Hand-over note: visit to a group of orthopaedic clinics

The clinics fit people who go back to manual work after losing a hand. They need a right below-elbow prosthetic arm with a powered multi-grip hand, worked by the wearer's own muscle signals. The hand will be knocked on benches every day, in dust and sweat. It is wiped clean and never put under water.

- **Number and price:** 80 arms a year, each made to one wearer's limb. A premium product.
- **First limb:** 96 mm wide below the elbow. Its end lies 176 mm ahead of the point where the socket reaches furthest over the elbow. The wearer draws the limb in with a sock, which must come out again.
- **Size:** at most 550 mm from that point to the fingertips, 125 mm wide at the forearm (jacket sleeve) and 95 mm across the knuckles. At most 1.35 kg complete.
- **Grip:** 36 N between thumb and two fingers, and 26 N holding a key against the side of the index finger. A 32 kg load hangs on the hooked fingers without using the battery. The hand closes within 1.2 s.
- **Day:** 12 hours on one charge.
- **Wrist:** the wearer turns the hand by at least 300°, and it stays put against 1.3 N m. The sound hand takes it off and puts it on in seconds, without a tool. It must never come off through turning.
- **Must mate with:** the clinics' charger (8.4 V, 1 A, three-pole M8 plug to IEC 61076-2-104: 1 charge, 3 ground, 4 thermistor) and their two muscle electrodes, 27 x 18 x 9.5 mm.
- **Look:** wearers want a coloured, airy forearm cover that they can change themselves.

We are a small precision workshop. At this number we can't pay for hardened production moulds, and two fitters assemble everything at the bench.

## Design

**What a heavy bag does to a finger**

The 32 kg load sets the strength of the hand. It is 314 N, or 78.5 N on each of four fingers. At the far end of the first segment, 36.7 mm from the knuckle, that makes 2.88 N m. The link that closes the finger works on a lever of 7.67 mm when the finger is hooked, so it carries 2.88 / 0.00767 = 375 N. If only two fingers carry the bag, it is 750 N. The motors can't hold this all day, so the drive must lock by itself.

The grip is a smaller load but needs power: 18 N at each of two fingertips.

**Motors in the palm**

Motors in the forearm would have to pull cords through a wrist that turns 300° and comes apart. Motors in the fingers don't fit: the gear motor alone is 34 mm long, and the first segment is 36.7 mm. So each finger has its drive in the palm, in line below its knuckle. Motor, screw and knuckle take 83 mm, and the lowest knuckle stands 96 mm above the hand's base.

One motor for all fingers would save three drives. It would need a differential to close on uneven things, and it couldn't hold two fingers back in a tripod grip. I take one motor for each finger, at about 21 mm pitch, and a fifth inside the thumb.

**A screw that doesn't run back**

A ball screw would give more than twice the force for the same current, but the bag would drive it back. A plain 4 mm screw of 0.8 mm lead is only about 38% efficient, and below 50% a screw holds its load.

The 7.4 V, 22,000 rpm motor gives 3.2 mN m per ampere, so 6.1 mN m at 1.9 A. Through the 20:1 gearhead at 80% that is 98 mN m, and the screw pulls 2π x 0.098 x 0.38 / 0.0008 = 290 N. About 250 N should remain after friction in the nut's guide. On the 8.75 mm lever of the tripod grip this makes 2.2 N m, and I estimate 21 N at the tip.

The nut travels 13.3 mm at up to 14.7 mm/s, so a finger closes in 0.9 s.

A thrust ball bearing takes the screw's pull and a bronze ring its push. The motor shaft's tang floats in a slot of the screw, so no thrust reaches the gearhead.

**Fingers that give way to a knock**

The drive pin sits at the end of a curved slot in the finger. A blow on the back of an open finger folds it by up to 30° without moving the screw. A torsion spring at the middle joint brings it back, and also opens the finger as the nut returns. A steel link from the knuckle block bends the middle joint along with the knuckle, which saves a motor.

Against overload, a 2 mm brass pin in the nut should shear first: two sections of 3.14 mm² at about 240 MPa give 1.5 kN.

**A thumb in two places**

Key and tripod grips need the thumb in two positions, 68° apart. A sixth motor could swing it, but the sound hand does this as easily, and the motor would cost room and mass. A cam with vees, pressed on two rollers by 125 N of disc springs, holds each end: 125 N x 5 mm = 0.6 N m, about twice that with friction. A magnet and reed switch tell the controller which end it is.

The thumb's screw runs in a nut that pivots in the bracket. As the screw draws the thumb in, a brass wishbone tilts it. At 1.3 A I estimate 39 N at the pad before losses in the pins.

**A wrist that only a button opens**

A bayonet is simple, but it opens by turning, which the brief rules out. Instead, twelve 4 mm balls in the hand's spigot stand in a groove of the forearm's race. A lock ring behind them keeps them out. Pressing a button 4 mm turns the ring by 15°, and the balls fall into its flutes. The hanging load puts 314 / 12 = 26 N along the arm on each ball on average. It can hang 40 mm off the wrist's axis, which adds up to 2 x 12.6 / (12 x 0.016) = 131 N on the palm side.

Six spring plungers click into 45° notches: 6 x 17 N x 14.6 mm = 1.5 N m. Hard stops allow 333°. A coaxial four-pole plug on the axis carries supply and signals while the hand turns, and parts with it.

**The forearm in layers**

At its widest the limb is 96 mm, and the sleeve allows 125 mm. A socket wall of about 5 mm, 0.4 mm of play and a 1.8 mm cover make 111 mm. A 19 mm thick battery beside the limb there would make 130 mm. Further forward it would fit, but as a hump, while 89 mm lie free between the socket's end and the wrist's plug. The pack stands there in a cradle.

A separate 3 mm shell joins socket and wrist: four M3 screws hold it to the socket, and the wrist's ring is bonded into it. The cover therefore carries no load: it can be a lattice with 6.9 mm struts, which springs over the socket without screws. A 14 mm tube lets the sock out.

**Eighty a year**

Shaped plastic pieces are laser-sintered in PA12. This needs no mould, and socket, shell and cover change with each wearer anyway. Printed pivot holes get 0.25 mm of play.

Knuckle blocks, nuts and thumb frame are milled from 7075 aluminium, since steel would weigh 2.8 times as much. The blocks and nuts are hard anodised because they slide on each other. Wrist race, coupling and lock ring are 420 stainless, which can be hardened where balls press on it; on the coupling only the notched rim is hardened, since the ball holes must stay soft for staking. Flat links are cut by laser and reamed. The rubber pads of fingers and thumb have flat backs, so a simple mould can part there. Unhardened moulds for palm pad and gaiter are still to be worked out.

**Power and leads**

Two cells hold 7.4 V x 2.35 Ah = 17.4 Wh. Two fingers at 1.9 A take 3.8 A. When all four close they are held to 1.2 A each, or 4.8 A, and the thumb waits until they have stopped. They must start together, with the thumb held to 0.4 A, or about 12 N at its pad, and four fingers to 1.1 A each; this isn't in the model yet. All five motors would then take at most 4.8 A. Whether the pack's 5 A fuse also carries the boards must be worked out. Only after the fingers stop does the thumb squeeze, at 1.3 A.

Each finger has its own board on a five-wire lead from the main board. The thumb's lead has slack under its rubber gaiter. The forearm's leads have loops, so the shell can lift off the socket. A switch in the forearm cuts all drives.

**Assembly and service**

Wrist coupling and chassis go together first, then the lock ring and the balls, whose holes are staked. The thumb is built on its bracket and bolted into the palm with its cam and springs. Each finger is built complete on its block, lowered into the palm and held by two screws. Main board, back cover, palm pad, gaiter and thumb tip follow. The forearm is built separately.

To change a finger, the fitter takes off the back cover and peels off the palm pad. The gaiter is bonded to that pad, so it must be freed too. Staked balls mean that a worn wrist coupling is changed whole.

**Check against the brief**

- **Size:** met. About 495 mm long with the fingers open (550 allowed), 111 mm wide at the forearm (125), 85 mm across the knuckles (95). The socket takes the limb's 96 mm width and 176 mm length.
- **Mass:** 1.15 kg of 1.35 kg by estimate, so met on paper; to be weighed.
- **Grips:** the fingers' 42 N in the tripod grip and the thumb's 39 N before pin losses are estimates; to be tested. The thumb squeezes last, so its 39 N limits both grips. A key asks 26 N, but the tripod grip 36 N, which leaves 3 N for the pins: their losses must be worked out, and the current raised to suit. The thumb's swing holds about 38 N across its pad, but 19 N without friction, so the side load in each grip must be worked out, and the cam's springs or vees made to suit.
- **Hook load:** the shear pin has four times the load with four fingers carrying. Bearings, wrist, printed fingers and socket are to be calculated, then tested.
- **Closing time:** missed as drawn. The fingers take 0.9 s at no-load speed, and the thumb follows: its full 42° at 50°/s take 0.8 s. That is 1.7 s against 1.2 s. Once they run together, it has to be tested that they keep their speed and that thumb and fingers don't meet too early.
- **Running time:** not shown. 17.4 Wh / 1.2 W = 14.5 h, but 11.6 h once the cells age to 80%. The average draw must be worked out, and when to change the pack.
- **Wrist:** 333° (300° asked) and 1.5 N m (1.3), met. Release by button only isn't shown: the lock pin also takes the hard stops' blows, so its strength must be worked out. The button stands 4 mm proud and needs a guard against knocks. Time to change the hand to be tested.
- **Charger and electrodes:** met: M8 poles 1, 3 and 4 wired as asked, pockets 27.4 x 18.4 mm. Drawing the sock out through its 14 mm tube is to be tested.
- **Changeable cover:** it needs no tool once the hand is off, but its open end must spread by 3 to 4 mm on each side to pass the socket's widest place. Whether wearers manage this with one hand is to be tested.
- **Knocks, dust and sweat:** to be tested. The finger joints have no seals, so their plain steel springs and pins must become stainless. A half-closed finger folds less, about 16° by estimate. The nylon heel should fail only about 10% above the shear pin, so it must be thickened. Only a spring opens each finger until it lags up to 30° behind the screw, so dirt can slow it.
- **Price:** not costed.

design.py (build123d, millimetres) builds the pieces and their assembly, and ends with product, the parts list, where each made piece names the folder of its shop programs. Its other words: bodies: what moves as one, the first standing still; joins: how the copies of a body hold; joints: a tree, each at 0 in the pose drawn; holds_by: the pair that keeps a setting, or hand, or load; flexible: thin and springy; stops: copies that meet at the end of a range; loops: pins that close a linkage; couples: gears, screws, belts and cables; followers: pushed along until they touch; springs: their two ends; order: each copy with the way it comes from, and how far; show: about six seconds of the product at work; stands: false if it is held, hung or bolted down; mounted: what a wall, door or bench holds; pushed: stays until it is moved on; slings: cloth or cord fast to two bodies; bends: pressed aside as the other moves; yearly: how many are made in a year; spec: the ratings, loads, sizes and flows of such a product; aside: pushed off its place meanwhile; drives: what moves each axis; tools: tool points with their payload; harnesses: wires and cables with their ends, holds and runs, cut to length. Part 1 of 3:

FILE: design.py
"""Right below-elbow myoelectric prosthesis: five-motor hand, quick-release wrist, socket and lattice cover."""

import math
from bisect import bisect
from functools import cache
from itertools import accumulate, combinations

from build123d import *


# Rows of a sculpted body: height, x from, x to, y from, y to, fullness (2 is an ellipse), cupping toward +y.

PRESS, BOND = 0.02, 0.02  # a dowel's hole is reamed so much under size, or over size for retaining compound
COAT_ROOM = 0.03  # hard anodising closes a hole by so much
STOP_D = 2.5  # stop pins

# ---- Forearm: heights from the wing tip; angles from the front (-y) toward +x
HAND_Z = 304
COVER_TOP, COVER_WALL, COVER_PLAY = 298, 1.8, 0.4
STRUT, RIM_BORDER = 6.9, 9.5
SHELL_TOP, SHELL_BOTTOM, SHELL_WALL = 296.5, 124, 3
SHELL_INSET = COVER_WALL + COVER_PLAY
SPIGOT_TOP, SPIGOT_INSET = 138, SHELL_INSET + SHELL_WALL + 0.15
SOCKET_WALL, SOCKET_END = 4.5, 186
FOREARM = [  # height, centre x, half width, half depth of the cover's outside
    (-8, 12.5, 38, 35), (24, 6.5, 46.5, 40), (40, 4.8, 50.5, 43), (55, 4, 53.5, 46), (75, 5, 55.5, 49),
    (95, 5.5, 55, 49.5), (120, 5.5, 52, 48), (180, 4, 44, 41.5), (240, 2, 35, 34), (302, 0, 27, 27)]
LIMB = [(124, 10), (134, 12), (146, 14.5), (158, 18), (168, 23), (174, 31), (176, 38)]  # height, inset
COVER_RIM = [  # angle, height
    (-160, 72), (-140, 62), (-125, 50), (-105, 42), (-75, 41), (-50, 47), (-38, 60), (-32, 74), (-24, 89),
    (-8, 104), (12, 109), (30, 103), (39, 91), (44, 78), (52, 64), (70, 56), (100, 55), (125, 62), (145, 72), (175, 75)]
SOCKET_RIM = [
    (-160, 58), (-140, 45), (-125, 20), (-105, 7), (-80, 0), (-60, 5), (-44, 13), (-30, 28), (-24, 45), (-21, 67),
    (-12, 83), (0, 94), (13, 96), (27, 91), (35, 77), (43, 59), (53, 40), (64, 19), (84, 9), (108, 16), (121, 41),
    (138, 58), (170, 63)]
LATTICE = [  # angle and height of the points where struts meet
    (-53, 294), (-9, 294), (32, 294), (85, 294), (-85, 270), (-45, 263), (-5, 269), (37, 271), (77, 265),
    (-72, 239), (-22, 239), (29, 243), (80, 242), (-84, 217), (-44, 211), (15, 221), (52, 219), (88, 205),
    (-11, 203), (25, 197), (60, 190), (-75, 188), (-36, 182), (-4, 174), (31, 169), (76, 167), (-72, 164),
    (-35, 159), (3, 146), (44, 147), (80, 137), (-80, 138), (-31, 125), (2, 121), (42, 126), (66, 114),
    (-73, 110), (32, 105), (-14, 96), (-42, 93), (65, 92), (-77, 82), (-38, 60), (-85, 58), (92, 72), (48, 68),
    (-58, 42), (98, 104),
    # far side
    (135, 294), (-175, 294), (-115, 294), (122, 270), (168, 266), (-135, 266), (125, 238), (172, 242), (-120, 243),
    (128, 212), (178, 215), (-128, 215), (108, 182), (148, 186), (-158, 188), (-112, 188), (116, 154), (150, 158),
    (-176, 166), (-142, 160), (-106, 158), (108, 128), (140, 130), (178, 138), (-148, 130), (-112, 124),
    (134, 100), (166, 108), (-162, 104), (-134, 98), (-106, 92), (124, 62), (155, 74), (-172, 74), (-140, 62),
    (-114, 66), (-102, 40), (78, 50)]
SHELL_SCREW_ANGLES, SHELL_SCREW_Z = (2, 94, 180, -96), 131
ELECTRODE, ELECTRODE_Z, ELECTRODE_LEAN = (18, 27, 9.5), 154, 20
BATTERY, BATTERY_AT = (37, 19, 67), (3, -6)  # two 18650 cells
CRADLE_FLOOR, CRADLE_HIGH, CRADLE_SCREW_X, CRADLE_SEAT = 6.5, 42, 9, 2
PANEL, PANEL_Z, PANEL_LEAN, PANEL_SCREW_Y = (20, 46, 2), 216, 7, 19
SWITCH_Y, JACK_Y = 7, -9
JACK_CONTACTS = {"1": (1.7, 0), "4": (0, 1.7), "3": (-1.7, 0)}  # M8, three poles, to IEC 61076-2-104
SUPPLY_BOARD, SUPPLY_SCREW, SUPPLY_STANDOFF = (33, 23, 1.2), (7, 3.2), 1.2
SUPPLY_PEG = (10.9, 18.3)  # of a Micro-Fit header
PULL_IN_D, PULL_IN_Z = 14, 164  # the way out for the donning sock and the air

# ---- Wrist: heights from the hand base
BASE_D, PLATE_T, NECK_D, NECK_END = 50, 2, 38, -5.9
SPIGOT_D, CUP_D, CUP_CEILING, CUP_RIM = 32, 26.4, -5, -16.6
BALLS, BALL_D, BALL_R, BALL_Z = 12, 4, 15.1, -10
BALL_HOLE, STAKE_W = BALL_D + 0.1, 1.6
STAKE_LIP = [(15.3, 2.06), (15.9, 1.86), (15.9, 2.2), (15.3, 2.2)]  # radius from the wrist's axis, height from the ball's centre
STAKE_MARK = [(15.55, 2.45), (16, 2.2), (16, 2.75)]
NOTCHES, NOTCH_DEPTH = 24, 1.1
# Six plungers press with 17 N each: 1.5 N m, and 2 N m with friction, where the rated grips ask 1.3.
DETENT_ANGLES, DETENT_R, DETENT_Z = range(30, 360, 60), 14.6, -17.62
PLUNGER_D, PLUNGER_L, PLUNGER_TOP, PLUNGER_FLOOR = 5, 12, -16.75, -26.75
WRIST_SCREWS, WRIST_SCREW_R, WRIST_SCREW_SEAT = (60, 180, 300), 10, -1.5
RACE_TOP, RACE_END, RACE_THREAD, RACE_RELIEF, SPANNER_R = -6, -14.5, 40, 38.6, 21.3  # M40 x 1
GROOVE_R, GROOVE_FLOOR, GROOVE_MOUTH = 17.3, 1.5, 4.1
RING_D, RING_TOP, RING_FLOOR, RING_END = 46, -7.5, -17, -26
PLUG_D, PLUG_FLANGE_D, PLUG_SEAT, PLUG_END, PLUG_KEY_D, CLIP_Z = 14, 16, -21, -29, 3, -19.1
LOCK_D, LOCK_BORE, LOCK_END, LOCK_TURN = 26.2, 12.2, -13.3, 15
FLUTE_R, FLUTE_D, FLUTE_RAMP = 14.3, 5, 30
DOG_R, DOG_SLOT, DOG_L, WRIST_RANGE = 10.8, (5.4, 3), 16, 166.7
RELEASE_ANGLE, RELEASE_W, RELEASE_T, RELEASE_START, RELEASE_STROKE, RELEASE_DWELL = 120, 10, 2, 10, 4, 1
RELEASE_FLOOR, RELEASE_PIN_R = -RELEASE_T - 0.1, 20
LOCK_ANGLE = RELEASE_ANGLE - LOCK_TURN / 2
BUTTON_SPRING = dict(wire=0.4, outer=2.8, active_coils=11, free_length=13.5, fitted_length=11, ends="closed")  # 4 to 11 N
BUTTON_SPRING_SEAT = RELEASE_PIN_R - 1 - BUTTON_SPRING["fitted_length"]

# ---- Palm: heights from the hand base
PALM = [(0, -25, 25, -25, 25, 2, 0), (10, -25.5, 23.3, -27.5, 29, 2.2, 0), (22, -25, 20.5, -31.5, 34, 2.6, 2),
        (36, -22, 18.3, -35, 38, 3.2, 5), (55, -17, 16.6, -38, 40, 4.2, 9), (72, -15.8, 16.6, -39.5, 40.5, 6, 11),
        (86, -16, 17, -40, 40.5, 7, 10), (104, -16.4, 17.6, -41.5, 42, 7, 10)]
BACK_SEAM = [(9, -1), (9.7, 15, 30), (3.8, 37, 20), (6.6, 85), (7.6, 105)]  # x, height, radius
BACK_WALL, PALM_WALL, FLOOR_T, ROOM_TOP = 1.8, 4.2, 3, 45
PAD_SUNK, PAD_PROUD, PAD_EDGE, PAD_BOTTOM, PAD_HEM = 1.5, 0.4, 0, 6.5, 2.8
PALM_GROOVES = (57, 64, 71, 78, 85.5)
REAR_X, REAR_W, REAR_TOP, EAR_T, EAR_TOP, POST_X, POST_TOP = (-15, 16.4), 30, 6.5, 4, 14, 3, 24
COVER_SCREW, COVER_SCREW_SEAT = (13.6, 11), 18.5  # x, height; y of the head's seat
COVER_PIN_D, COVER_PINS = 2.4, [(-19.5, 80), (-0.8, 80), (18.2, 73)]  # y, height
BARB = [(2.5, 0), (2.5, 0.9), (3.9, 1.8), (4.1, 1.8), (4.6, 0.9), (4.6, 0)]  # x, height over its pin's axis
BOARD_X, BOARD_BOTTOM, BOARD, BOARD_SCREW = 7.5, 17, (42, 32, 1.2), (13, 20.5)
BUTTON_Z, BUTTON_D, BUTTON_SEAT = 63, 18, 15.6
BUS_SOCKETS, FINGER_BUS_X = (-16.2, -7.35, 7.35, 16.2), -2.5
BUS_NETS = ("VBAT", "VBAT", "GND", "GND", "BUS")
MOTOR_NETS = ("M1", "M1", "M2", "M2", "+3V3", "ENC_A", "ENC_B", "GND")  # two contacts of 1 A for each end of the winding
WRIST_NETS = (*["VBAT"] * 3, *["GND"] * 3, "OPEN", "CLOSE")

# ---- Fingers: x and height from the knuckle's axis, +x toward the back of the hand
FINGERS = {"index": (-3.8, -31.7, 103, 6, 6.5), "middle": (-3, -11, 109, 1.5, 1.5),  # knuckle x, y, height, fan angle, toe-in
           "ring": (-3, 10, 102, -2.5, 0), "little": (-6.5, 31, 96, -8, 0)}
FINGER_RANGE = (-10, 80)
FINGER_W, BLOCK_W, HEAD_W, TONGUE_W, RUN, PRINT_PLAY = 19, 13, 6, 8, 0.2, 0.25
MIDDLE_JOINT, CHEEK_R, TIP_LEAN = (-7, 36), 7.2, 40
LINK_ROOT, LINK_END, LINK_T, LINK_W, LINK_BOW, LINK_EYE = (3, 12), (-18, 41), 1.5, 3.6, 4.1, 2.2
LINK_SLOT, LINK_SLOT_LEAN, SPRING_PIN_EYE = 1.9, 35, 2.25
PIVOT_D, PIVOT_L, PIVOT_THREAD, PIVOT_SLOT = 3, 15, 11.2, (1, 0.8)
CRANK, CRANK_ANGLE, YIELD_ANGLE, HEEL_R = 9.5, 140, 30, 7.5
DRIVE_LINK, DRIVE_LINK_T = 19, 4
DRIVE_PIN_D, DRIVE_PIN_L, SHEAR_PIN_D = 3, 14, 2
PIN_LOBE = [(-16, -1), (-5.2, -1, 1), (-4.4, 7), (-10.4, 11.5), (-16, 11.5)]  # where the cheeks reach in to the drive link
DRIVE_PIN = (CRANK * math.cos(math.radians(CRANK_ANGLE)), CRANK * math.sin(math.radians(CRANK_ANGLE)))
NUT_ARM, NUT_T, NUT_ABOVE, NUT_BELOW, CLEVIS_W, CLEVIS_END, CLEVIS_FLOOR = 6, 7, 2.7, 5.3, 8, -8.6, -3.2
NUT_WING, NUT_EDGE = 3.3, 0.5  # the nut's wings run between the block's back and its two rails
NUT_Z = DRIVE_PIN[1] - math.sqrt(DRIVE_LINK**2 - (DRIVE_PIN[0] + NUT_ARM) ** 2)
# The return spring is wound round the middle joint: 11 to 24 N mm over the range (540 to 1200 MPa), where the finger's weight asks 6.
COIL_WIRE, COIL_R, COIL_TURNS, COIL_EXIT, COIL_PITCH, COIL_PRELOAD = 0.6, 5.25, 5, 70, 0.65, 100
COIL_LEGS, COIL_HUB, COIL_POCKET = (10, 7), 8.6, 12.2
TONGUE_NOTCH, NOTCH_HUB = (-145, -95, -45, -4), 7  # angles round the middle joint
MIDDLE_RANGE = (-16, 93)  # a shoulder in that notch stops the joint short of its linkage's dead centre
COIL_L = (COIL_TURNS + COIL_EXIT / 360) * COIL_PITCH + COIL_WIRE
BLOCK_FRONT, BLOCK_BACK, BLOCK_END, HEAD_START, RAIL_TOP, CHANNEL_FLOOR = -6.5, 8, -49, -11, -14.5, -31.8
MOUNT_Y, MOUNT_Z, MOUNT_SEAT, SIDE_SCREW, SIDE_SEAT = 4.4, -33.7, -8.4, (10.4, -13.5), 7.5
SLEEVE_D, PIN_EYE, CHANNEL_W = 5, 2.03, 7.1
HEEL_W, LOW_HEAD = 14.2, 1.35  # the finger's width inside its knuckle cover, and the knuckle screw's head
SLEEVE_L, KNUCKLE_SEAT = HEEL_W + 2 * PRINT_PLAY, FINGER_W / 2 - LOW_HEAD
RAIL_FACE = NUT_T - NUT_WING - CHANNEL_W / 2
FINGER_BOARD, FINGER_BOARD_TOP, INSULATOR_T = (14, 26, 1.0), -18.8, 0.5
CHEEK_TOP = [(-8.2, 3.6, 1.5), (-1.5, 6.8, 6), (8.6, 4.8, 3), (11.8, 9.5)]  # the knuckle cover's wavy edge
PROXIMAL = [(-10, -6.8, 10, -9.3, 9.3, 3.5), (0, -9.5, 12.5, -9.5, 9.5, 3.5), (9, -12.3, 13, -9.5, 9.5, 3.5),
            (13, -13.2, 12.2, -9.4, 9.4, 3.4), (19, -13.7, 8.8, -9, 9, 3.3), (27, -13.7, 4.4, -8.2, 8.2, 3.3),
            (36, -14.4, 0.4, -7.7, 7.7, 3.6), (45, -14.4, -2.5, -7.4, 7.4, 3.6)]
DISTAL = [(4, -7.5, 7.2, -7.8, 7.8, 3), (16, -8, 8.9, -8.2, 8.2, 2.8), (24, -8.6, 8.7, -8.1, 8.1, 2.6),
          (30, -9, 7.6, -7.8, 7.8, 2.5), (36, -8.4, 6.4, -7.3, 7.3, 2.4), (42, -6.8, 5, -6.2, 6.2, 2.3),
          (46, -4.7, 3, -4.2, 4.2, 2.1), (47.6, -2.6, 1.4, -2.2, 2.2, 2), (48, -1.2, 0, -0.7, 0.7, 2)]
TIP_LONG, TIP_LITTLE = 48, 41.5
TIP_PAD_START, TIP_PAD_BACK, TIP_SCREW_Z, TIP_SCREW_SEAT, RIB_PITCH, RIB_DEPTH = 17.3, 0.8, 22, -3, 1.9, 0.5

# ---- Gear motor and lead screw: heights from the face that the gearhead seats on
NOSE_D, NOSE_L, GEARHEAD_D, GEARHEAD_L, MOTOR_D, MOTOR_L, ENCODER_L, OUTLET_W = 10, 3.4, 12, 7, 10, 24, 3, 6
NOSE_FLAT, NOSE_SEAT, SET_SCREW_Z = 4.5, 3.8, 1.8  # the set screw bears on a flat under the encoder's outlet, and so clocks the motor
SHAFT_D, SHAFT_END, TANG, TAIL_D, TAIL_START, TAIL_SLOT_END = 3, 6.8, 1.5, 5, 4.2, 7.2  # the shaft's tang floats in the screw's slot
THRUST_RING_START, THRUST_RING_SLOT, RING_THREAD_END = 4, (1.5, 0.8), 9
HUB_D, HUB_START, HUB_END, BEARING_D, BEARING_END, SCREW_D, SCREW_END = 7.5, 7.5, 9.5, 9, 13.5, 4, 41.5
SCREW_LEAD, THREAD_START, THREAD_PLAY = 0.8, 16, 0.08  # the thread is cut so much under size, to run in its anodised nut
MOTOR_END = -GEARHEAD_L - MOTOR_L - ENCODER_L

# ---- Thumb: x outward from the swing axis, heights from the hand base
SWING_AT, SWING_ANGLE, SWING_RANGE, THUMB_RANGE = (-18, -19), -115, 68, (-15, 27)
TRUNNION, TRUNNION_D, THUMB_LEAN, WISHBONE_FOOT = (18, 28), 8, 38, (34.5, 28)
WISHBONE_EYE, WISHBONE_R, FORK_W, LUG_W = (9.5, 26), 3, 9, 4  # across and along the thumb's screw
FRAME_W, FRAME_START, FRAME_END, SLOT_END, LUG_ROOT, FORK_DEPTH = 13, -7, 31, 9.5, (6.2, 17), 8
BRACKET_W, BRACKET_GAP, BRACKET_BOTTOM, BRACKET_TOP, BARREL_R, BRACKET_WEB = 18.4, 13.4, 19, 34.5, 7.3, 5
BOLT_D, BOLT_TIP, BOLT_SEAT, BOLT_HEAD_Z, BOLT_RELIEF = 5, 12.2, 17.2, 47.5, (2.3, 1.1)  # a shoulder screw
LOWER_LUG, UPPER_LUG = (11.5, 19), (45, 49.5)
SPINE_BACK, SPINE_KNEE, SPINE_END, SPINE_PINS, SPINE_PIN_L = 10.4, 42, 50.5, [(8.6, 34), (8.4, 48)], 16  # the thumb's bone, beside its motor
CAM_R, CAM_T, CAM_Z, CAM_ANGLE, CAM_TAIL, CAM_LIFT, ROLLER = 5, 3, 35.1, 80, 15, 0.6, (3, 4)
ROLLER_Z = CAM_Z + CAM_LIFT - ROLLER[0] / 2
CAM_VEE = ROLLER_Z + ROLLER[0] / math.sqrt(2) - CAM_Z
# Ten disc springs in series, 7 mm free, press the cam's vees on two rollers with 125 N: 0.6 N m, and 1.2 N m with friction,
# which is 38 N across the thumb pad in the tripod grip.
DISC, DISCS, DISCS_FITTED, GUARD_D = (10, 5.2, 0.4), 10, 5.8, 11.9
GUARD_FLOOR = UPPER_LUG[0] - DISCS_FITTED - CAM_Z - CAM_T
BAY = (-10.3, -8.5)  # corner of the recess in which the bracket swings
LEAD_D, THUMB_CLIP, PALM_CLIP = 2.5, (-8.8, 0, 24.5), (-7.5, -17.5, 43)
MAGNET_Z, REED_AT, SWING_STOP_L = 23, (-12.6, -9.8, 27), 5  # the magnet's pole faces the reed's lower blade
THUMB = [(36, 9.5, 39, -11, 11, 2.8), (50, 21, 50, -11.3, 11.3, 2.8), (63, 31.5, 60, -11.5, 11.5, 2.6),
         (72, 39.5, 67, -11.6, 11.6, 2.4), (82, 46.5, 72, -11.6, 11.6, 2.3), (92, 50.5, 73.5, -11, 11, 2.3),
         (103, 52, 72.5, -10.4, 10.4, 2.3), (109, 53.5, 71.5, -9.5, 9.5, 2.2), (113.5, 55.5, 70, -7.3, 7.3, 2.1),
         (116.5, 59, 67, -4, 4, 2), (117.5, 62, 64, -1, 1, 2)]
THUMB_SEAM, SEAM_LEAN, SPLIT_ANGLE, CUFF, THUMB_SHELL_START = (55.5, 75.5), 15, -20, -4.8, 22
TIP_SPIGOT_D, TIP_SPIGOT_L, THUMB_SCREW_ANGLE, THUMB_SCREW_Z, THUMB_SCREW_SEAT = 18, 8, 47, 3.4, 10.4
TIP_SPIGOT_BEVEL = (1.5, 3.5)  # across and along the spigot
THUMB_PAD_START, THUMB_PAD_BACK, THUMB_PAD_LEAN = 88, 56.5, 18
GAITER = [(-29.5, -18, -8, -9, 6, 2.2), (-27.5, -23, -3, -12.5, 9.5, 2.3), (-23, -27.5, 3.5, -14.5, 12.5, 2.5),
          (-16, -32, 11.5, -15.5, 15, 2.7), (-5, -35, 17.5, -15, 16.5, 2.9), (5, -32.5, 21, -14.5, 16.5, 3),
          (12, -27, 22, -14, 15.5, 3), (19, -18.5, 20, -13.5, 14, 2.8), (28, -14.5, 17, -13.5, 13.5, 2.7),
          (40, -13.5, 15, -13.5, 13.5, 2.6), (54, -12.5, 14, -13.2, 13, 2.4), (68, -13, 13, -13.2, 13, 2.4)]
GAITER_WALL, CUFF_EXTRA, FLANGE_W, FLANGE_T = 1, 2.4, 2.5, 1
FOLD_AT, FOLD_FACING, FOLD_R = (-10.8, -36.9, 53.2), (-0.55, -0.83, 0.1), (3.3, 1.8)  # the roll of slack at its root, in the palm's frame

# ---- Frames
HAND = Pos(0, 0, HAND_Z)
LOCK, RELEASE = Rot(0, 0, LOCK_ANGLE), Rot(0, 0, RELEASE_ANGLE)
KNUCKLES = [Pos(x, y, z) * Rot(fan, 0, -toe) for x, y, z, fan, toe in FINGERS.values()]
TIP = Pos(MIDDLE_JOINT[0], 0, MIDDLE_JOINT[1]) * Rot(0, -TIP_LEAN, 0)
SPRING = Pos(MIDDLE_JOINT[0], 0, MIDDLE_JOINT[1]) * Plane.XZ.location
SWING = Pos(*SWING_AT) * Rot(0, 0, SWING_ANGLE)
CAM = Pos(*SWING_AT, CAM_Z) * Rot(0, 0, CAM_ANGLE)
LEAN = Pos(TRUNNION[0], 0, TRUNNION[1]) * Rot(0, THUMB_LEAN, 0)
SEAM = Pos(THUMB_SEAM[0], 0, THUMB_SEAM[1]) * Rot(0, SEAM_LEAN, 0)
THUMB_SCREW = SEAM * Rot(0, 0, THUMB_SCREW_ANGLE) * Pos(THUMB_SCREW_SEAT, 0, THUMB_SCREW_Z) * Rot(0, 90, 0)
WISHBONE_HEAD = tuple((LEAN * Pos(WISHBONE_EYE[0], 0, WISHBONE_EYE[1])).position)[::2]
WISHBONE_L = math.dist(WISHBONE_FOOT, WISHBONE_HEAD)
LINK_L = math.dist(LINK_ROOT, LINK_END)
CUT, KEEP = Mode.SUBTRACT, Mode.INTERSECT


# ---------------------------------------------------------------- sketches and bodies

def outline(corners, plane=Plane.XZ):
    """A sketch through corners (a, b) or (a, b, radius)."""
    with BuildSketch() as sketch:
        with BuildLine():
            Polyline([c[:2] for c in corners], close=True)
        make_face()
        for corner in corners:
            if len(corner) > 2:
                fillet(sketch.vertices().sort_by_distance((*corner[:2], 0))[0], corner[2])
    face = sketch.face()
    return plane * (face if face.normal_at().Z > 0 else -face)


def across(corners, y0, y1):
    """A side outline (x, z), drawn out from y0 to y1."""
    return Solid.extrude(outline(corners, Plane.XZ.offset(-y0)), (0, y1 - y0, 0))


def block(x0, x1, y0, y1, z0, z1):
    return Solid.make_box(abs(x1 - x0), abs(y1 - y0), abs(z1 - z0), Plane((min(x0, x1), min(y0, y1), min(z0, z1))))


def rod(d, start, end):
    way = Vector(end) - Vector(start)
    return Solid.make_cylinder(d / 2, way.length, Plane(start, z_dir=way))


def rod_x(d, at, x0, x1):
    return rod(d, (x0, *at), (x1, *at))


def rod_y(d, at, y0=-30, y1=30):
    return rod(d, (at[0], y0, at[1]), (at[0], y1, at[1]))


def rod_z(d, z0, z1, at=(0, 0)):
    return rod(d, (*at, z0), (*at, z1))


def polar(r, angle):
    return r * math.cos(math.radians(angle)), r * math.sin(math.radians(angle))


def eased(rows, knots, s):
    """The row at s on curves that pass through the rows at their knots and never overshoot them."""
    rates = [[(v - u) / (t1 - t0) for u, v in zip(a, b)] for a, b, t0, t1 in zip(rows, rows[1:], knots, knots[1:])]
    inner = [[2 * p * q / (p + q) if p * q > 0 else 0 for p, q in zip(a, b)] for a, b in zip(rates, rates[1:])]
    slopes = [rates[0], *inner, rates[-1]]
    k = min(max(bisect(knots, s) - 1, 0), len(rows) - 2)
    h = knots[k + 1] - knots[k]
    t = (s - knots[k]) / h
    return [(1 - t) ** 2 * ((1 + 2 * t) * a + t * h * p) + t * t * ((3 - 2 * t) * b + (t - 1) * h * q)
            for a, b, p, q in zip(rows[k], rows[k + 1], slopes[k], slopes[k + 1])]


def even(rows, count):
    """So many rows at even steps along the surface."""
    steps = [math.hypot(b[0] - a[0], max(abs(v - u) for u, v in zip(a[1:5], b[1:5]))) for a, b in zip(rows, rows[1:])]
    knots = [0, *accumulate(steps)]
    return [eased(rows, knots, knots[-1] * k / (count - 1)) for k in range(count)]


def loop(points):
    return Wire([Edge.make_spline([Vector(p) for p in points], periodic=True, parameters=list(range(len(points) + 1)))])


def section(row, inset=0.0, count=32):
    z, x0, x1, y0, y1, fullness, cupping = (*row, 0)[:7]
    fine = []
    for degree in range(361):
        u, v = polar(1, degree)
        size = (abs(u) ** fullness + abs(v) ** fullness) ** (1 / fullness)
        x, y = u / size * ((x1 - x0) / 2 - inset), v / size * ((y1 - y0) / 2 - inset)
        fine.append(((x0 + x1) / 2 + x - cupping * max(2 * y / (y1 - y0), 0) ** 2, (y0 + y1) / 2 + y, z))
    run = [0, *accumulate(map(math.dist, fine, fine[1:]))]
    points = []
    for k in range(count):
        s = run[-1] * ((k + 3) % count) / count
        i = bisect(run, s) - 1
        points.append([a + (b - a) * (s - run[i]) / (run[i + 1] - run[i]) for a, b in zip(fine[i], fine[i + 1])])
    return loop(points)


def body(rows, inset=0.0):
    """A smooth solid along z through the rows, so far inside them."""
    return Solid.make_loft([section(row, inset) for row in even(rows, 18)])


def groove(rows, z, width, depth, x_end, inset=0.0):
    """The cutter for a V groove across the palm side of a body, up to x_end."""
    fine = even(rows, 60)
    heights = [row[0] for row in fine]
    flanks = ((z - width, inset - depth), (z, inset + depth), (z + width, inset - depth))
    waist = Solid.make_loft([section(eased(fine, heights, h), i) for h, i in flanks], ruled=True)
    return block(x_end - 40, x_end, -60, 60, z - 0.8 * width, z + 0.8 * width) - waist


def along(start, end):
    """The place of a flat link whose x axis runs from one pin (x, z) to another."""
    return Plane((start[0], 0, start[1]), (end[0] - start[0], 0, end[1] - start[1]), (0, -1, 0)).location


def pinned(at, length):
    """The place of a pin that lies across the middle plane at (x, z)."""
    return Pos(at[0], -length / 2, at[1]) * Rot(-90, 0, 0)


# ---------------------------------------------------------------- forearm

def girth(z):
    """Centre x, half width and half depth of the cover at a height."""
    return eased(FOREARM, [row[0] for row in FOREARM], z)[1:]


def on_forearm(angle, z, inset=0.0):
    centre, wide, deep = girth(z)
    front, side = polar(1, angle)
    return Vector(centre + (wide - inset) * side, -(deep - inset) * front, z)


def facing(angle, z, inset=0.0, lean=None):
    """A plane on the forearm: z outward, y toward the wrist. It follows the skin, or leans by so many degrees."""
    at = on_forearm(angle, z, inset)
    round_it = (on_forearm(angle + 1, z, inset) - on_forearm(angle - 1, z, inset)).normalized()
    if lean is None:
        return Plane(at, round_it, round_it.cross(on_forearm(angle, z + 1, inset) - at))
    level, rise = polar(1, lean)
    return Plane(at, round_it, round_it.cross(Vector(0, 0, 1)) * level + Vector(0, 0, rise))


def hoop(z, inset, count=24, start=0):
    return loop([on_forearm(start + 360 * k / count, z, inset) for k in range(count)])


def forearm_body(z0, z1, inset):
    return Solid.make_loft([hoop(z0 + (z1 - z0) * k / 14, inset, start=178) for k in range(15)])


def rim_line(rim, count=80):
    """Even steps along a trim line: angle, height, and the change of each for 1 mm into the wall."""
    scale = math.radians(50)  # mm a degree
    line = [(a + turn, z) for turn in (-360, 0, 360) for a, z in rim]
    knots = [0, *accumulate(math.hypot((b[0] - a[0]) * scale, b[1] - a[1]) for a, b in zip(line, line[1:]))]
    first, last = knots[len(rim)], knots[2 * len(rim)]
    steps = []
    for k in range(count):
        before, here, after = (eased(line, knots, first + (last - first) * k / count + s) for s in (-3, 0, 3))
        way = Vector((after[0] - before[0]) * scale, after[1] - before[1]).normalized()
        steps.append((*here, -way.Y / scale, way.X))
    return steps


def lattice_triangles():
    """Delaunay triangles of the lattice points on the unrolled forearm, each counter-clockwise."""
    unrolled = {z: sum(1 / girth(h)[1] for h in range(z)) for z in {z for _, z in LATTICE}}
    flat = {(a + turn, z): complex(math.radians(a + turn), unrolled[z]) for a, z in LATTICE for turn in (-360, 0, 360)}
    for first in LATTICE:
        near = [node for node in flat if abs(flat[node] - flat[first]) < 2]
        for second, third in combinations([node for node in near if node > first], 2):
            b, c = flat[second] - flat[first], flat[third] - flat[first]
            area = (b.conjugate() * c).imag
            if abs(area) > 0.05:
                centre = (abs(b) ** 2 * c - abs(c) ** 2 * b) / (2j * area)
                if abs(centre) < 0.9 and all(abs(flat[n] - flat[first] - centre) > abs(centre) - 1e-9 for n in near):
                    yield (first, second, third) if area > 0 else (first, third, second)


def clipped(corners, start, end, margin):
    """What of a polygon lies more than margin to the left of the line from start to end."""
    way = (end - start).normalized()
    left = [way.cross(p - start).Z - margin for p in corners]
    kept = []
    for p, q, a, b in zip(corners, corners[1:] + corners[:1], left, left[1:] + left[:1]):
        if a > 0:
            kept.append(p)
        if a * b < 0:
            kept.append(p + (q - p) * (a / (a - b)))
    return kept


def lattice_windows():
    """A cutter for each window: a triangle less half a strut all round, clear of the rim and the port panel."""
    rim = [on_forearm(a, z) for a, z, _, _ in rim_line(COVER_RIM)]
    for nodes in lattice_triangles():
        angle, z = (sum(values) / 3 for values in zip(*nodes))
        plane = facing(angle, z)
        spot = PANEL_PLACE.to_local_coords(plane.origin)
        if abs(spot.X) < PANEL[0] + 2 and abs(spot.Y) < PANEL[1] / 2 + 8 and spot.Z > -20:
            continue
        k = min(range(len(rim)), key=lambda i: (rim[i] - plane.origin).length)
        *corners, before, after = (Vector(*tuple(plane.to_local_coords(p))[:2])
                                   for p in (*(on_forearm(*n) for n in nodes), rim[k - 1], rim[(k + 1) % len(rim)]))
        window = corners
        for start, end in zip(corners, corners[1:] + corners[:1]):
            window = clipped(window, start, end, STRUT / 2)
        if (rim[k] - plane.origin).length < 3 * RIM_BORDER:
            window = clipped(window, before, after, RIM_BORDER)
        if window and (face := Face(Wire.make_polygon(window))).area > 2.5:
            yield Solid.extrude(plane.offset(2) * face, plane.z_dir * -9)


PANEL_PLACE = facing(180, PANEL_Z, SHELL_INSET + 1.5, PANEL_LEAN)
SHELL_SCREWS = [facing(angle, SHELL_SCREW_Z, SHELL_INSET + 0.3).location for angle in SHELL_SCREW_ANGLES]
ELECTRODES = [facing(angle, ELECTRODE_Z, 18.5, ELECTRODE_LEAN).location for angle in (-90, 90)]
CRADLE = Pos(*BATTERY_AT, SOCKET_END)
SUPPLY = Plane.XZ.offset(BATTERY[1] / 2 + 2 + SUPPLY_STANDOFF)
PULL_IN = facing(180, PULL_IN_Z).location


def make_lattice_cover():
    rim = rim_line(COVER_RIM)
    above_rim = Solid.make_loft([loop([on_forearm(a, 100, -20) + (0, 0, 220) for a, *_ in rim]),
                                 loop([on_forearm(a, z, -10) for a, z, *_ in rim]),
                                 loop([on_forearm(a, z, 12) for a, z, *_ in rim]),
                                 loop([on_forearm(a, COVER_TOP + 4, 15) for a, *_ in rim])], ruled=True)
    with BuildPart() as cover:
        add(forearm_body(22, COVER_TOP, 0))
        chamfer(cover.faces().sort_by(Axis.Z)[-1].edges(), 0.9)
        add(forearm_body(20, COVER_TOP + 2, COVER_WALL), mode=CUT)
        add(above_rim, mode=KEEP)
        with BuildSketch(PANEL_PLACE):
            RectangleRounded(PANEL[0] + 1, PANEL[1] + 1, 5.5)
        extrude(amount=6, both=True, mode=CUT)
        eye = PULL_IN * rod_z(PULL_IN_D + STRUT + 2, -15, 5)
        add([window - eye for window in lattice_windows()], mode=CUT)
        add(PULL_IN * rod_z(PULL_IN_D + 1, -6, 1), mode=CUT)
    return cover.part


def make_forearm_shell():
    with BuildPart() as shell:
        add(forearm_body(SHELL_BOTTOM, SHELL_TOP, SHELL_INSET))
        add(forearm_body(SHELL_BOTTOM - 1, HAND_Z + RING_END - 2, SHELL_INSET + SHELL_WALL), mode=CUT)
        add(rod_z(RING_D + 0.2, HAND_Z + RING_END, HAND_Z), mode=CUT)
        add(rod_z(RING_D - 5, HAND_Z + RING_END - 5, HAND_Z), mode=CUT)
        with BuildSketch(PANEL_PLACE.offset(-1.2)):  # seat of the port panel
            RectangleRounded(PANEL[0] + 4, PANEL[1] + 4, 7)
        extrude(amount=-6.5)
        with BuildSketch(PANEL_PLACE.offset(-PANEL[2])):
            RectangleRounded(PANEL[0] + 0.5, PANEL[1] + 0.5, 5.25)
        extrude(amount=8, mode=CUT)
        with BuildSketch(PANEL_PLACE):
            RectangleRounded(PANEL[0] - 4, 32, 2)
            with Locations((0, PANEL_SCREW_Y), (0, -PANEL_SCREW_Y)):
                Circle(0.8)
        extrude(amount=-10, mode=CUT)
        with Locations(*SHELL_SCREWS):
            CounterSinkHole(1.7, 3.36, 6, 90)
        add(PULL_IN * rod_z(PULL_IN_D, -9, 0), mode=CUT)
    return shell.part


def make_socket():
    rim, lip = rim_line(SOCKET_RIM), SOCKET_WALL / 2
    count, start = len(rim), rim[0][0]

    def toward_rim(share, inset, back):
        return loop([on_forearm((start + 360 * k / count) * (1 - share) + (a + da * back) * share,
                                SHELL_BOTTOM * (1 - share) + (z + dz * back) * share, inset)
                     for k, (a, z, da, dz) in enumerate(rim)])

    inner = SHELL_INSET + SOCKET_WALL
    outside = [toward_rim(k / 12, SHELL_INSET, lip) for k in range(13)]
    rolled = [toward_rim(1, SHELL_INSET + lip - u, lip - v) for u, v in (polar(lip, 30 * k) for k in range(7))]
    inside = [toward_rim(1 - k / 8, inner + (LIMB[0][1] - inner) * (k / 8) ** 3, lip) for k in range(9)]
    cup = [hoop(z, inset, count, start) for z, inset in LIMB]
    dome = [hoop(z, inset, count, start) for z, inset in ((180, 32), (175, 22), (162, 14), (150, 10), (SPIGOT_TOP, 7))]
    spigot = [hoop(z, SPIGOT_INSET, count, start) for z in (SPIGOT_TOP, SHELL_BOTTOM)]
    faces = [face for band in (outside, rolled, inside, cup, dome, spigot) for face in Shell.make_loft(band).faces()]
    faces += [Face(cup[-1]), Face(dome[0]), Face(spigot[0], [dome[-1]]), Face(outside[0], [spigot[1]])]
    with BuildPart() as socket:
        add(Solid(Shell(faces)).fix())
        mid_wall = Solid.make_loft([hoop(z, inset - 2) for z, inset in LIMB])
        add(PULL_IN * rod_z(PULL_IN_D + 4, -26, -SPIGOT_INSET - 1.2) - mid_wall)  # pull-in tube
        add(PULL_IN * rod_z(PULL_IN_D, -28, 0), mode=CUT)
        with BuildSketch(Plane(CRADLE)):  # foot of the battery cradle
            SlotCenterToCenter(2 * CRADLE_SCREW_X, 10)
        extrude(amount=-9.5)
        with Locations(CRADLE), GridLocations(2 * CRADLE_SCREW_X, 0, 2, 1):
            Hole(1.15, 8.5)
        for place in ELECTRODES:  # pockets with a ledge for each leg
            with BuildSketch(Plane(place).offset(2)):
                RectangleRounded(ELECTRODE[0] + 11, ELECTRODE[1] - 12, 3)
            extrude(amount=3)
            with BuildSketch(Plane(place).offset(-6)):
                RectangleRounded(ELECTRODE[0] + 0.4, ELECTRODE[1] + 0.4, 4.2)
            extrude(amount=20, mode=CUT)
            add(place * block(-13.5, 13.5, -3, 3, 5, 14), mode=CUT)
        with Locations(*SHELL_SCREWS):
            Hole(2, SHELL_WALL + 4.2)
    return socket.part


def make_battery_cradle():
    with BuildPart() as cradle:
        with BuildSketch():
            SlotOverall(BATTERY[0] + 4, BATTERY[1] + 4)
        extrude(amount=CRADLE_HIGH)
        with BuildSketch(Plane.XY.offset(CRADLE_FLOOR)):
            SlotOverall(BATTERY[0] + 0.6, BATTERY[1] + 0.6)
        extrude(amount=CRADLE_HIGH, mode=CUT)
        chamfer(cradle.faces().sort_by(Axis.Z)[-1].inner_wires()[0].edges(), 0.6)
        with Locations((0, 0, CRADLE_FLOOR)), GridLocations(2 * CRADLE_SCREW_X, 0, 2, 1):
            CounterBoreHole(1.7, 3.1, CRADLE_FLOOR - CRADLE_SEAT, CRADLE_FLOOR)
        screws = [(side * SUPPLY_SCREW[0], SUPPLY_SCREW[1]) for side in (-1, 1)]
        with BuildSketch(SUPPLY):  # feet of the supply board
            with Locations(*screws, (0, SUPPLY_BOARD[1] - 4)):
                Circle(2.5)
        extrude(amount=-SUPPLY_STANDOFF - 0.5)
        add([SUPPLY * rod_z(1.6, -7.2, 0, at) for at in screws], mode=CUT)
    return cradle.part


def make_supply_board():
    with BuildPart() as board:
        with BuildSketch():
            Rectangle(*SUPPLY_BOARD[:2], align=(Align.CENTER, Align.MIN))
            with Locations((0, SUPPLY_SCREW[1])), GridLocations(2 * SUPPLY_SCREW[0], 0, 2, 1):
                Circle(1.1, mode=CUT)
            with Locations(SUPPLY_PEG):
                Circle(1.5, mode=CUT)
        extrude(amount=SUPPLY_BOARD[2])
    return board.part


def make_port_panel():
    with BuildPart() as panel:
        with BuildSketch():
            RectangleRounded(*PANEL[:2], 5)
            with Locations((0, SWITCH_Y)):
                Rectangle(8.8, 13.6, mode=CUT)  # cut-out of a KCD11 rocker
            with Locations((0, JACK_Y)):
                Circle(4.15, mode=CUT)
            with Locations((0, PANEL_SCREW_Y), (0, -PANEL_SCREW_Y)):
                Circle(1.2, mode=CUT)
        extrude(amount=-PANEL[2])
    return panel.part


# ---------------------------------------------------------------- wrist

COUPLING_OUTSIDE = [(SPIGOT_D / 2 - 0.45, CUP_RIM), (SPIGOT_D / 2 - 0.05, CUP_RIM + 0.4), (SPIGOT_D / 2 - 0.05, NECK_END),
                    (NECK_D / 2, NECK_END), (NECK_D / 2, -PLATE_T), (BASE_D / 2 - 0.3, -PLATE_T),
                    (BASE_D / 2, 0.3 - PLATE_T), (BASE_D / 2, 0)]


def coupling_blank():
    """All below the neck is."""
    with BuildPart() as coupling:
        revolve(outline([*COUPLING_OUTSIDE, (5, 0), (5, CUP_CEILING), (CUP_D / 2, CUP_CEILING), (CUP_D / 2, CUP_RIM)]), Axis.Z)
        for angle in WRIST_SCREWS:
            add(rod_z(3.4, CUP_CEILING, 0, polar(WRIST_SCREW_R, angle)), mode=CUT)
            add(rod_z(6, CUP_CEILING, WRIST_SCREW_SEAT, polar(WRIST_SCREW_R, angle)), mode=CUT)
        with BuildSketch(Plane(RELEASE)):  # limits the lock ring's turn
            with Locations((DOG_R, 0)):
                SlotOverall(*DOG_SLOT, rotation=90)
        extrude(amount=CUP_CEILING, mode=CUT)
        with BuildSketch(Plane(RELEASE)):  # the release button's channel
            with Locations((RELEASE_START - RELEASE_STROKE, 0)):
                RectangleRounded(BASE_D / 2, RELEASE_W + RUN, 1.5, align=(Align.MIN, Align.CENTER))
        extrude(amount=RELEASE_FLOOR, mode=CUT)
        ball_hole = LOCK * rod_x(BALL_HOLE, (0, BALL_Z), CUP_D / 2 - 1, SPIGOT_D / 2 + 1)
        vee = [(0, CUP_RIM + NOTCH_DEPTH), (-NOTCH_DEPTH - 0.2, CUP_RIM - 0.2), (NOTCH_DEPTH + 0.2, CUP_RIM - 0.2)]
        notch = Solid.extrude(outline(vee, Plane.YZ.offset(CUP_D / 2 - 1)), (5, 0, 0))
        with PolarLocations(0, BALLS):
            add(ball_hole, mode=CUT)
        with PolarLocations(0, NOTCHES):
            add(notch, mode=CUT)
    return coupling.part


def make_wrist_coupling():
    """Each hole is staked at two places over its ball, which then stays in when the hand is off."""
    places = [LOCK * Rot(0, 0, 360 * k / BALLS) * Pos(0, 0, BALL_Z) * Rot(turn, 0, 0) for k in range(BALLS) for turn in (0, 180)]
    lip, mark = (across(side, -STAKE_W / 2, STAKE_W / 2) for side in (STAKE_LIP, STAKE_MARK))
    with BuildPart() as coupling:
        add(coupling_blank())
        add([place * lip for place in places])
        add([place * mark for place in places], mode=CUT)
    return coupling.part


def make_wrist_race():
    bore, thread, relief = SPIGOT_D / 2, RACE_THREAD / 2, RACE_RELIEF / 2
    with BuildPart() as race:
        revolve(outline([(bore + 0.5, RACE_TOP), (RING_D / 2, RACE_TOP), (RING_D / 2, RING_TOP), (relief, RING_TOP),
                         (relief, RING_TOP - 2), (thread, RING_TOP - 2), (thread, RACE_END + 0.7), (thread - 0.7, RACE_END),
                         (bore, RACE_END), (bore, BALL_Z - GROOVE_MOUTH / 2), (GROOVE_R, BALL_Z - GROOVE_FLOOR / 2),
                         (GROOVE_R, BALL_Z + GROOVE_FLOOR / 2), (bore, BALL_Z + GROOVE_MOUTH / 2), (bore, RACE_TOP - 0.5)]), Axis.Z)
        with Locations((0, 0, RACE_TOP)), PolarLocations(SPANNER_R, 2):
            Hole(0.9, 2)
    return race.part


def make_lamination_ring():
    thread, seat, outer = RACE_THREAD / 2, PLUG_FLANGE_D / 2, RING_D / 2
    with BuildPart() as ring:
        revolve(outline([(thread, RING_TOP), (outer, RING_TOP), (outer, RING_END + 0.5), (outer - 0.5, RING_END),
                         (PLUG_D / 2, RING_END), (PLUG_D / 2, PLUG_SEAT), (seat, PLUG_SEAT), (seat, RING_FLOOR),
                         (thread + 0.2, RING_FLOOR), (thread + 0.2, RING_FLOOR + 2), (thread, RING_FLOOR + 2)]), Axis.Z)
        add(rod_z(16.8, CLIP_Z, CLIP_Z + 1.1), mode=CUT)  # groove to DIN 472, 16 x 1
        add(rod_z(PLUG_KEY_D, PLUG_SEAT, RING_FLOOR, (0, seat)), mode=CUT)
        add([rod_z(PLUNGER_D, RING_END, RING_FLOOR, polar(DETENT_R, angle)) for angle in DETENT_ANGLES], mode=CUT)
        with Locations(LOCK * Pos(-DOG_R, 0, RING_FLOOR)):
            Hole((STOP_D - PRESS) / 2, RING_FLOOR - RING_END)
    return ring.part


def make_lock_ring():
    with BuildPart() as ring:
        with BuildSketch(Plane.XY.offset(LOCK_END)):
            Circle(LOCK_D / 2)
            Circle(LOCK_BORE / 2, mode=CUT)
            with PolarLocations(FLUTE_R, BALLS, -LOCK_TURN):
                SlotCenterPoint(polar(2, 90 - FLUTE_RAMP), (0, 0), FLUTE_D, mode=CUT)  # its flank lifts the ball
            with Locations((DOG_R, 0)):
                Circle(STOP_D / 2, mode=CUT)
        extrude(amount=CUP_CEILING - LOCK_END)
    return ring.part


def make_release_button():
    """The straight mouth of its slot blocks the lock pin. Pressed in flush with the plate's rim, its ramp turns the lock ring."""
    x, y = polar(DOG_R, LOCK_TURN / 2)
    half, slot = RELEASE_W / 2, STOP_D + 0.3
    knee, end = Vector(x + RELEASE_DWELL, -y), Vector(x + RELEASE_STROKE, y)
    with BuildPart() as button:
        with BuildSketch():
            add(outline([(RELEASE_START, -half, 1.6), (BASE_D, -half), (BASE_D, half), (RELEASE_START, half, 1.6)], Plane.XY))
            Circle(BASE_D / 2 + RELEASE_STROKE, mode=KEEP)
            SlotCenterPoint((RELEASE_START, -y), knee, slot, mode=CUT)
            SlotCenterPoint((knee + end) / 2, end, slot, mode=CUT)
            with Locations((RELEASE_PIN_R, 0)):
                Circle(1 - PRESS / 2, mode=CUT)
        extrude(amount=RELEASE_T)
    return button.part


# ---------------------------------------------------------------- palm

@cache
def palm_body(inset=0.0):
    return body(PALM, inset)


def behind_seam(gap=0.0):
    return across([*((x + gap, *rest) for x, *rest in BACK_SEAM), (40, 105), (40, -1)], -60, 60)


def knuckle_steps():
    """What the four knuckles take from the top of the palm."""
    step = [(-30, -11.8), (-7, -10.9, 3), (1, -16.4), (9.5, -17.7), (30, -17.7), (30, 30), (-30, 30)]
    sides = [(-20, 10.6), (-13, 13), (-10.6, 13), (-10.6, 20)]
    return [place * across(step, *side) for place, side in zip(KNUCKLES, sides)]


def thumb_bay():
    return Solid.extrude(outline([(*BAY, 1), (-40, BAY[1]), (-40, -45), (BAY[0] - 6, -45), (BAY[0], -29)],
                                 Plane.XY.offset(LOWER_LUG[1])), (0, 0, UPPER_LUG[0] - LOWER_LUG[1]))

def make_front_chassis():
    half = BLOCK_W / 2 + 0.15
    pad_bed = block(-40, PAD_EDGE, -60, 60, PAD_BOTTOM, 103) - palm_body(PAD_SUNK)
    room = palm_body(PALM_WALL) & block(-40, 40, -60, 60, FLOOR_T, ROOM_TOP)
    room -= block(-40, BAY[0] + 0.8, BAY[1] - 0.5, BAY[1] + 6, LOWER_LUG[0], ROOM_TOP)
    room -= block(-40, BAY[0], -40, BAY[1], *LOWER_LUG)
    with BuildPart() as chassis:
        add(palm_body())
        add(behind_seam() - rod_z(BASE_D - 2 * BACK_WALL - 1.4, -1, FLOOR_T), mode=CUT)
        add(pad_bed, mode=CUT)
        add(knuckle_steps(), mode=CUT)
        add(room, mode=CUT)
        for place in KNUCKLES:  # pockets for block, nut, motor and board
            add(place * block(BLOCK_FRONT, 30, -half, half, BLOCK_END - 0.1, 0), mode=CUT)
            add(place * block(CLEVIS_END - 0.4, 0, -CLEVIS_W / 2 - 0.4, CLEVIS_W / 2 + 0.4, CHANNEL_FLOOR + 0.8, 0), mode=CUT)
            add(place * block(-20, 0, -CLEVIS_W / 2 - 0.4, CLEVIS_W / 2 + 0.4, -17, 0), mode=CUT)
            with BuildSketch(Plane(place).offset(BLOCK_END)):
                with Locations((10, 0)):
                    SlotCenterToCenter(20, GEARHEAD_D + 0.8)
            extrude(amount=-GEARHEAD_L - 1, mode=CUT)
            with BuildSketch(Plane(place).offset(BLOCK_END)):
                Circle(MOTOR_D / 2 + 0.4)
                Rectangle(20, OUTLET_W + 1.6, align=(Align.MIN, Align.CENTER))
            extrude(amount=MOTOR_END - 0.5, mode=CUT)
            add(place * block(BLOCK_BACK - 0.3, 30, -7.5, 7.5, BLOCK_END - 4, 0), mode=CUT)
            with Locations(*(place * Pos(MOUNT_SEAT, y, MOUNT_Z) * Rot(0, -90, 0) for y in (-MOUNT_Y, MOUNT_Y))):
                CounterSinkHole(1.15, 2.24, 4, 90)
            add([place * rod_x(4.7, (y, MOUNT_Z), -25, MOUNT_SEAT) for y in (-MOUNT_Y, MOUNT_Y)], mode=CUT)
        add(thumb_bay(), mode=CUT)
        add(rod_z(15, *LOWER_LUG, SWING_AT))
        add(Pos(*SWING_AT, UPPER_LUG[0]) * dowel(12, UPPER_LUG[1] - UPPER_LUG[0], 1))
        add(rod_z(BOLT_D + 0.1, BOLT_SEAT, BOLT_HEAD_Z, SWING_AT), mode=CUT)
        add(rod_z(7.2, BOLT_HEAD_Z - 0.2, 104, SWING_AT), mode=CUT)
        add(rod_z(4, LOWER_LUG[0], BOLT_SEAT, SWING_AT), mode=CUT)
        with BuildSketch(Plane(SWING).offset(LOWER_LUG[1])):  # limits the thumb's swing
            for pin in (90, 270):
                with BuildLine(mode=Mode.PRIVATE):
                    arc = CenterArc((0, 0), CAM_R, pin - 1.5, 3 - SWING_RANGE)
                SlotArc(arc, STOP_D + 0.3)
        extrude(amount=-SWING_STOP_L - 0.4, mode=CUT)
        add(CAM * block(0, CAM_TAIL + 2, -1.6, 1.6, -0.8, CAM_T + SWING_STOP_L + 0.8), mode=CUT)
        add([rod_z(3.4, 0, FLOOR_T, polar(WRIST_SCREW_R, angle)) for angle in WRIST_SCREWS], mode=CUT)
        add(rod_z(12, 0, FLOOR_T), mode=CUT)
        add(Pos(PALM_CLIP) * (block(-1.2, 1.2, -2.3, 2.3, -1.8, 3) - rod_x(LEAD_D, (0, 0), -2, 2) - block(-2, 2, -0.6, 0.6, -2, 0)))
        add(RELEASE * block(BUTTON_SPRING_SEAT, RELEASE_PIN_R + 1, -1.6, 1.6, 0, FLOOR_T + 0.2), mode=CUT)
        for y, z in COVER_PINS:  # a slot in which the pin springs aside, and a ledge for its barb
            with BuildSketch(Plane.YZ.offset(1.5)):
                with Locations((y, z - 0.3)):
                    SlotOverall(COVER_PIN_D + 0.8, COVER_PIN_D + 0.3, rotation=90)
            extrude(amount=8, mode=CUT)
            add(block(1.5, 4.4, y - 1, y + 1, z, z + 2.1), mode=CUT)
    return chassis.part


def make_rear_chassis():
    half, ear = REAR_W / 2, REAR_W / 2 - EAR_T
    with BuildPart() as chassis:
        extrude(outline([(REAR_X[0], -half, 9), (REAR_X[1], -half, 1), (REAR_X[1], half, 1), (REAR_X[0], half, 9)],
                        Plane.XY.offset(FLOOR_T)), POST_TOP - FLOOR_T)
        add(block(-20, POST_X, -20, 20, REAR_TOP, POST_TOP), mode=CUT)
        add(block(-20, 20, -ear, ear, REAR_TOP, POST_TOP), mode=CUT)
        add(block(BOARD_X, 20, -20, 20, EAR_TOP, POST_TOP), mode=CUT)
        add(rod_z(12, 0, REAR_TOP), mode=CUT)
        add([rod_z(3, 0, REAR_TOP, polar(WRIST_SCREW_R, angle)) for angle in WRIST_SCREWS], mode=CUT)
        add(rod_y(2, COVER_SCREW), mode=CUT)
        add([rod_x(2, (side * BOARD_SCREW[0], BOARD_SCREW[1]), 0, 10) for side in (-1, 1)], mode=CUT)
    return chassis.part


def make_back_cover():
    room = palm_body(BACK_WALL) - rod_x(BUTTON_D + 3, (0, BUTTON_Z), BUTTON_SEAT - 1.3, 30)
    room -= [rod_y(6.4, COVER_SCREW, side * (REAR_W / 2 + 0.05), side * 40) for side in (-1, 1)]
    room -= [rod_x(3, at, 0, 30) for at in COVER_PINS]
    with BuildPart() as cover:
        add(palm_body())
        add(behind_seam(0.15), mode=KEEP)
        add(block(0, 40, -40, 40, -1, 0.2), mode=CUT)
        add(knuckle_steps(), mode=CUT)
        add(room, mode=CUT)
        add([rod_x(COVER_PIN_D, at, BARB[0][0], 9) for at in COVER_PINS])
        add([Pos(0, *at) * across(BARB, -0.7, 0.7) for at in COVER_PINS])
        add(rod_y(2.3, COVER_SCREW), mode=CUT)
        add([rod_y(4.1, COVER_SCREW, side * COVER_SCREW_SEAT, side * 40) for side in (-1, 1)], mode=CUT)
        add(rod_x(BUTTON_D + 0.4, (0, BUTTON_Z), BUTTON_SEAT, 30), mode=CUT)
        add(block(10, 20, -2.5, 2.5, BUTTON_Z - 8, BUTTON_Z - 3), mode=CUT)
    return cover.part


def palm_pad_form():
    """The palm pad's outside, filled."""
    with BuildPart() as form:
        add(palm_body(-PAD_PROUD))
        add(block(-40, PAD_EDGE - 0.1, -60, 60, PAD_BOTTOM + 0.1, 103), mode=KEEP)
        add(block(PAD_EDGE - PAD_HEM, 5, -60, 60, 1, 102) - palm_body(0.2), mode=CUT)
        add([groove(PALM, z, 2.4, 0.9, -9, -PAD_PROUD) for z in PALM_GROOVES], mode=CUT)
        add(knuckle_steps(), mode=CUT)
        add(across([(BAY[0], LOWER_LUG[0] - 0.3, 2), (BAY[0], UPPER_LUG[1] + 0.3, 2), (-40, UPPER_LUG[1] + 0.3),
                    (-40, LOWER_LUG[0] - 0.3)], SWING_AT[1] - 8, SWING_AT[1] + 7), mode=CUT)
        add(thumb_bay(), mode=CUT)
    return form.part


def make_palm_pad():
    with BuildPart() as pad:
        add(palm_pad_form())
        add(palm_body(PAD_SUNK), mode=CUT)
    return pad.part


def make_main_board():
    with BuildPart() as board:
        with BuildSketch():
            Rectangle(*BOARD[:2], align=(Align.CENTER, Align.MIN))
            with Locations((0, BOARD_SCREW[1] - BOARD_BOTTOM)), GridLocations(2 * BOARD_SCREW[0], 0, 2, 1):
                Circle(1.1, mode=CUT)
        extrude(amount=BOARD[2])
    return board.part


# ---------------------------------------------------------------- fingers

def drive_seat():
    """The bores for the gearhead's nose, the thrust ring (M10 x 1) and the thrust bearing."""
    return [rod_z(NOSE_D, 0, RING_THREAD_END), rod_z(BEARING_D, 0, BEARING_END)]


def make_knuckle_block():
    guide = CHANNEL_W / 2
    side = [(BLOCK_FRONT, BLOCK_END), (BLOCK_BACK, BLOCK_END), (BLOCK_BACK, -17, 1.6), (13.4, -17, 1), (13.4, -10, 3),
            (6.5, -1, 8), (5.8, 14.8, 2.5), (0.8, 14.8, 2.5), (-3.9, 0.5, 5), (-3.9, -4.5, 3.5), (guide, -4.5, 1.6),
            (guide, CHANNEL_FLOOR, 1.6), (RAIL_FACE, CHANNEL_FLOOR, 1.6), (RAIL_FACE, RAIL_TOP, 0.5), (BLOCK_FRONT, RAIL_TOP, 1)]
    with BuildPart() as knuckle:
        extrude(outline(side), BLOCK_W / 2, both=True)
        add([block(-10, 20, s * HEAD_W / 2, s * 10, HEAD_START, 20) for s in (-1, 1)], mode=CUT)
        add(Rot(0, -LINK_SLOT_LEAN, 0) * block(-10, 25, -LINK_SLOT / 2, LINK_SLOT / 2, 0, 20), mode=CUT)
        add(block(-10, RAIL_FACE, -CLEVIS_W / 2 - RUN, CLEVIS_W / 2 + RUN, CHANNEL_FLOOR + 1.6, -10), mode=CUT)
        with BuildSketch(Plane.YZ.offset(RAIL_FACE + 1.6)):
            with Locations((0, CHANNEL_FLOOR)):
                RectangleRounded(CLEVIS_W + 2 * RUN, 8, 1.6, align=(Align.CENTER, Align.MIN))
        extrude(amount=-10, mode=CUT)
        add([Pos(0, 0, BLOCK_END) * bore for bore in drive_seat()], mode=CUT)
        add(rod_x(2, (0, BLOCK_END + SET_SCREW_Z), 0, 10), mode=CUT)
        add(rod_z(SCREW_D + 0.3, BLOCK_END, CHANNEL_FLOOR + 1), mode=CUT)
        add([rod_y(SLEEVE_D, (0, 0)), rod_y(2 + BOND, LINK_ROOT), rod_y(2, SIDE_SCREW)], mode=CUT)
        add([rod_x(2, (y, MOUNT_Z), -10, 10) for y in (-MOUNT_Y, MOUNT_Y)], mode=CUT)
    return knuckle.part


def make_knuckle_cover():
    with BuildPart() as cover:
        extrude(outline([(-12, -22), (19.6, -22), (20.6, 10.6, 13), (-12, 10.6)]), FINGER_W / 2, both=True)
        sides = [edge for face in cover.faces().filter_by(Axis.Y) for edge in face.edges()]
        fillet([edge for edge in sides if edge.center().X > -11 and edge.center().Z > -21], 6)
        extrude(outline([(2.6, -16.3), (-6.4, -2.6, 6), *CHEEK_TOP, (12, 13), (25, 13), (25, -17.5), (9.5, -17.5)]), 12, both=True, mode=KEEP)
        extrude(outline([(-12, -22), (16.6, -22), (16.6, 1, 4), (14.4, 6), (14.4, 14), (-12, 14)]), BLOCK_W / 2, both=True, mode=CUT)
        add(block(-12, 13, -SLEEVE_L / 2, SLEEVE_L / 2, HEAD_START + 1, 14), mode=CUT)  # room for the finger's heel
        for at, seat in (((0, 0), KNUCKLE_SEAT), (SIDE_SCREW, SIDE_SEAT)):
            add(rod_y(2.3, at), mode=CUT)
            add([rod_y(4.2, at, s * seat, s * 12) for s in (-1, 1)], mode=CUT)
        add([rod_y(6.6, (0, 0), s * (FINGER_W / 2 - 0.6), s * 12) for s in (-1, 1)], mode=CUT)
    return cover.part


def middle_stop():
    """The shoulder that stands in the tongue's notch, beside the return spring."""
    flanks = (TONGUE_NOTCH[0] + MIDDLE_RANGE[1], TONGUE_NOTCH[-1] + MIDDLE_RANGE[0])
    wedge = across([(0, 0), *(polar(2 * CHEEK_R, angle) for angle in flanks)], -TONGUE_W, -2 * RUN)
    return Pos(MIDDLE_JOINT[0], 0, MIDDLE_JOINT[1]) * (wedge - rod_y(NOTCH_HUB + 0.6, (0, 0)))
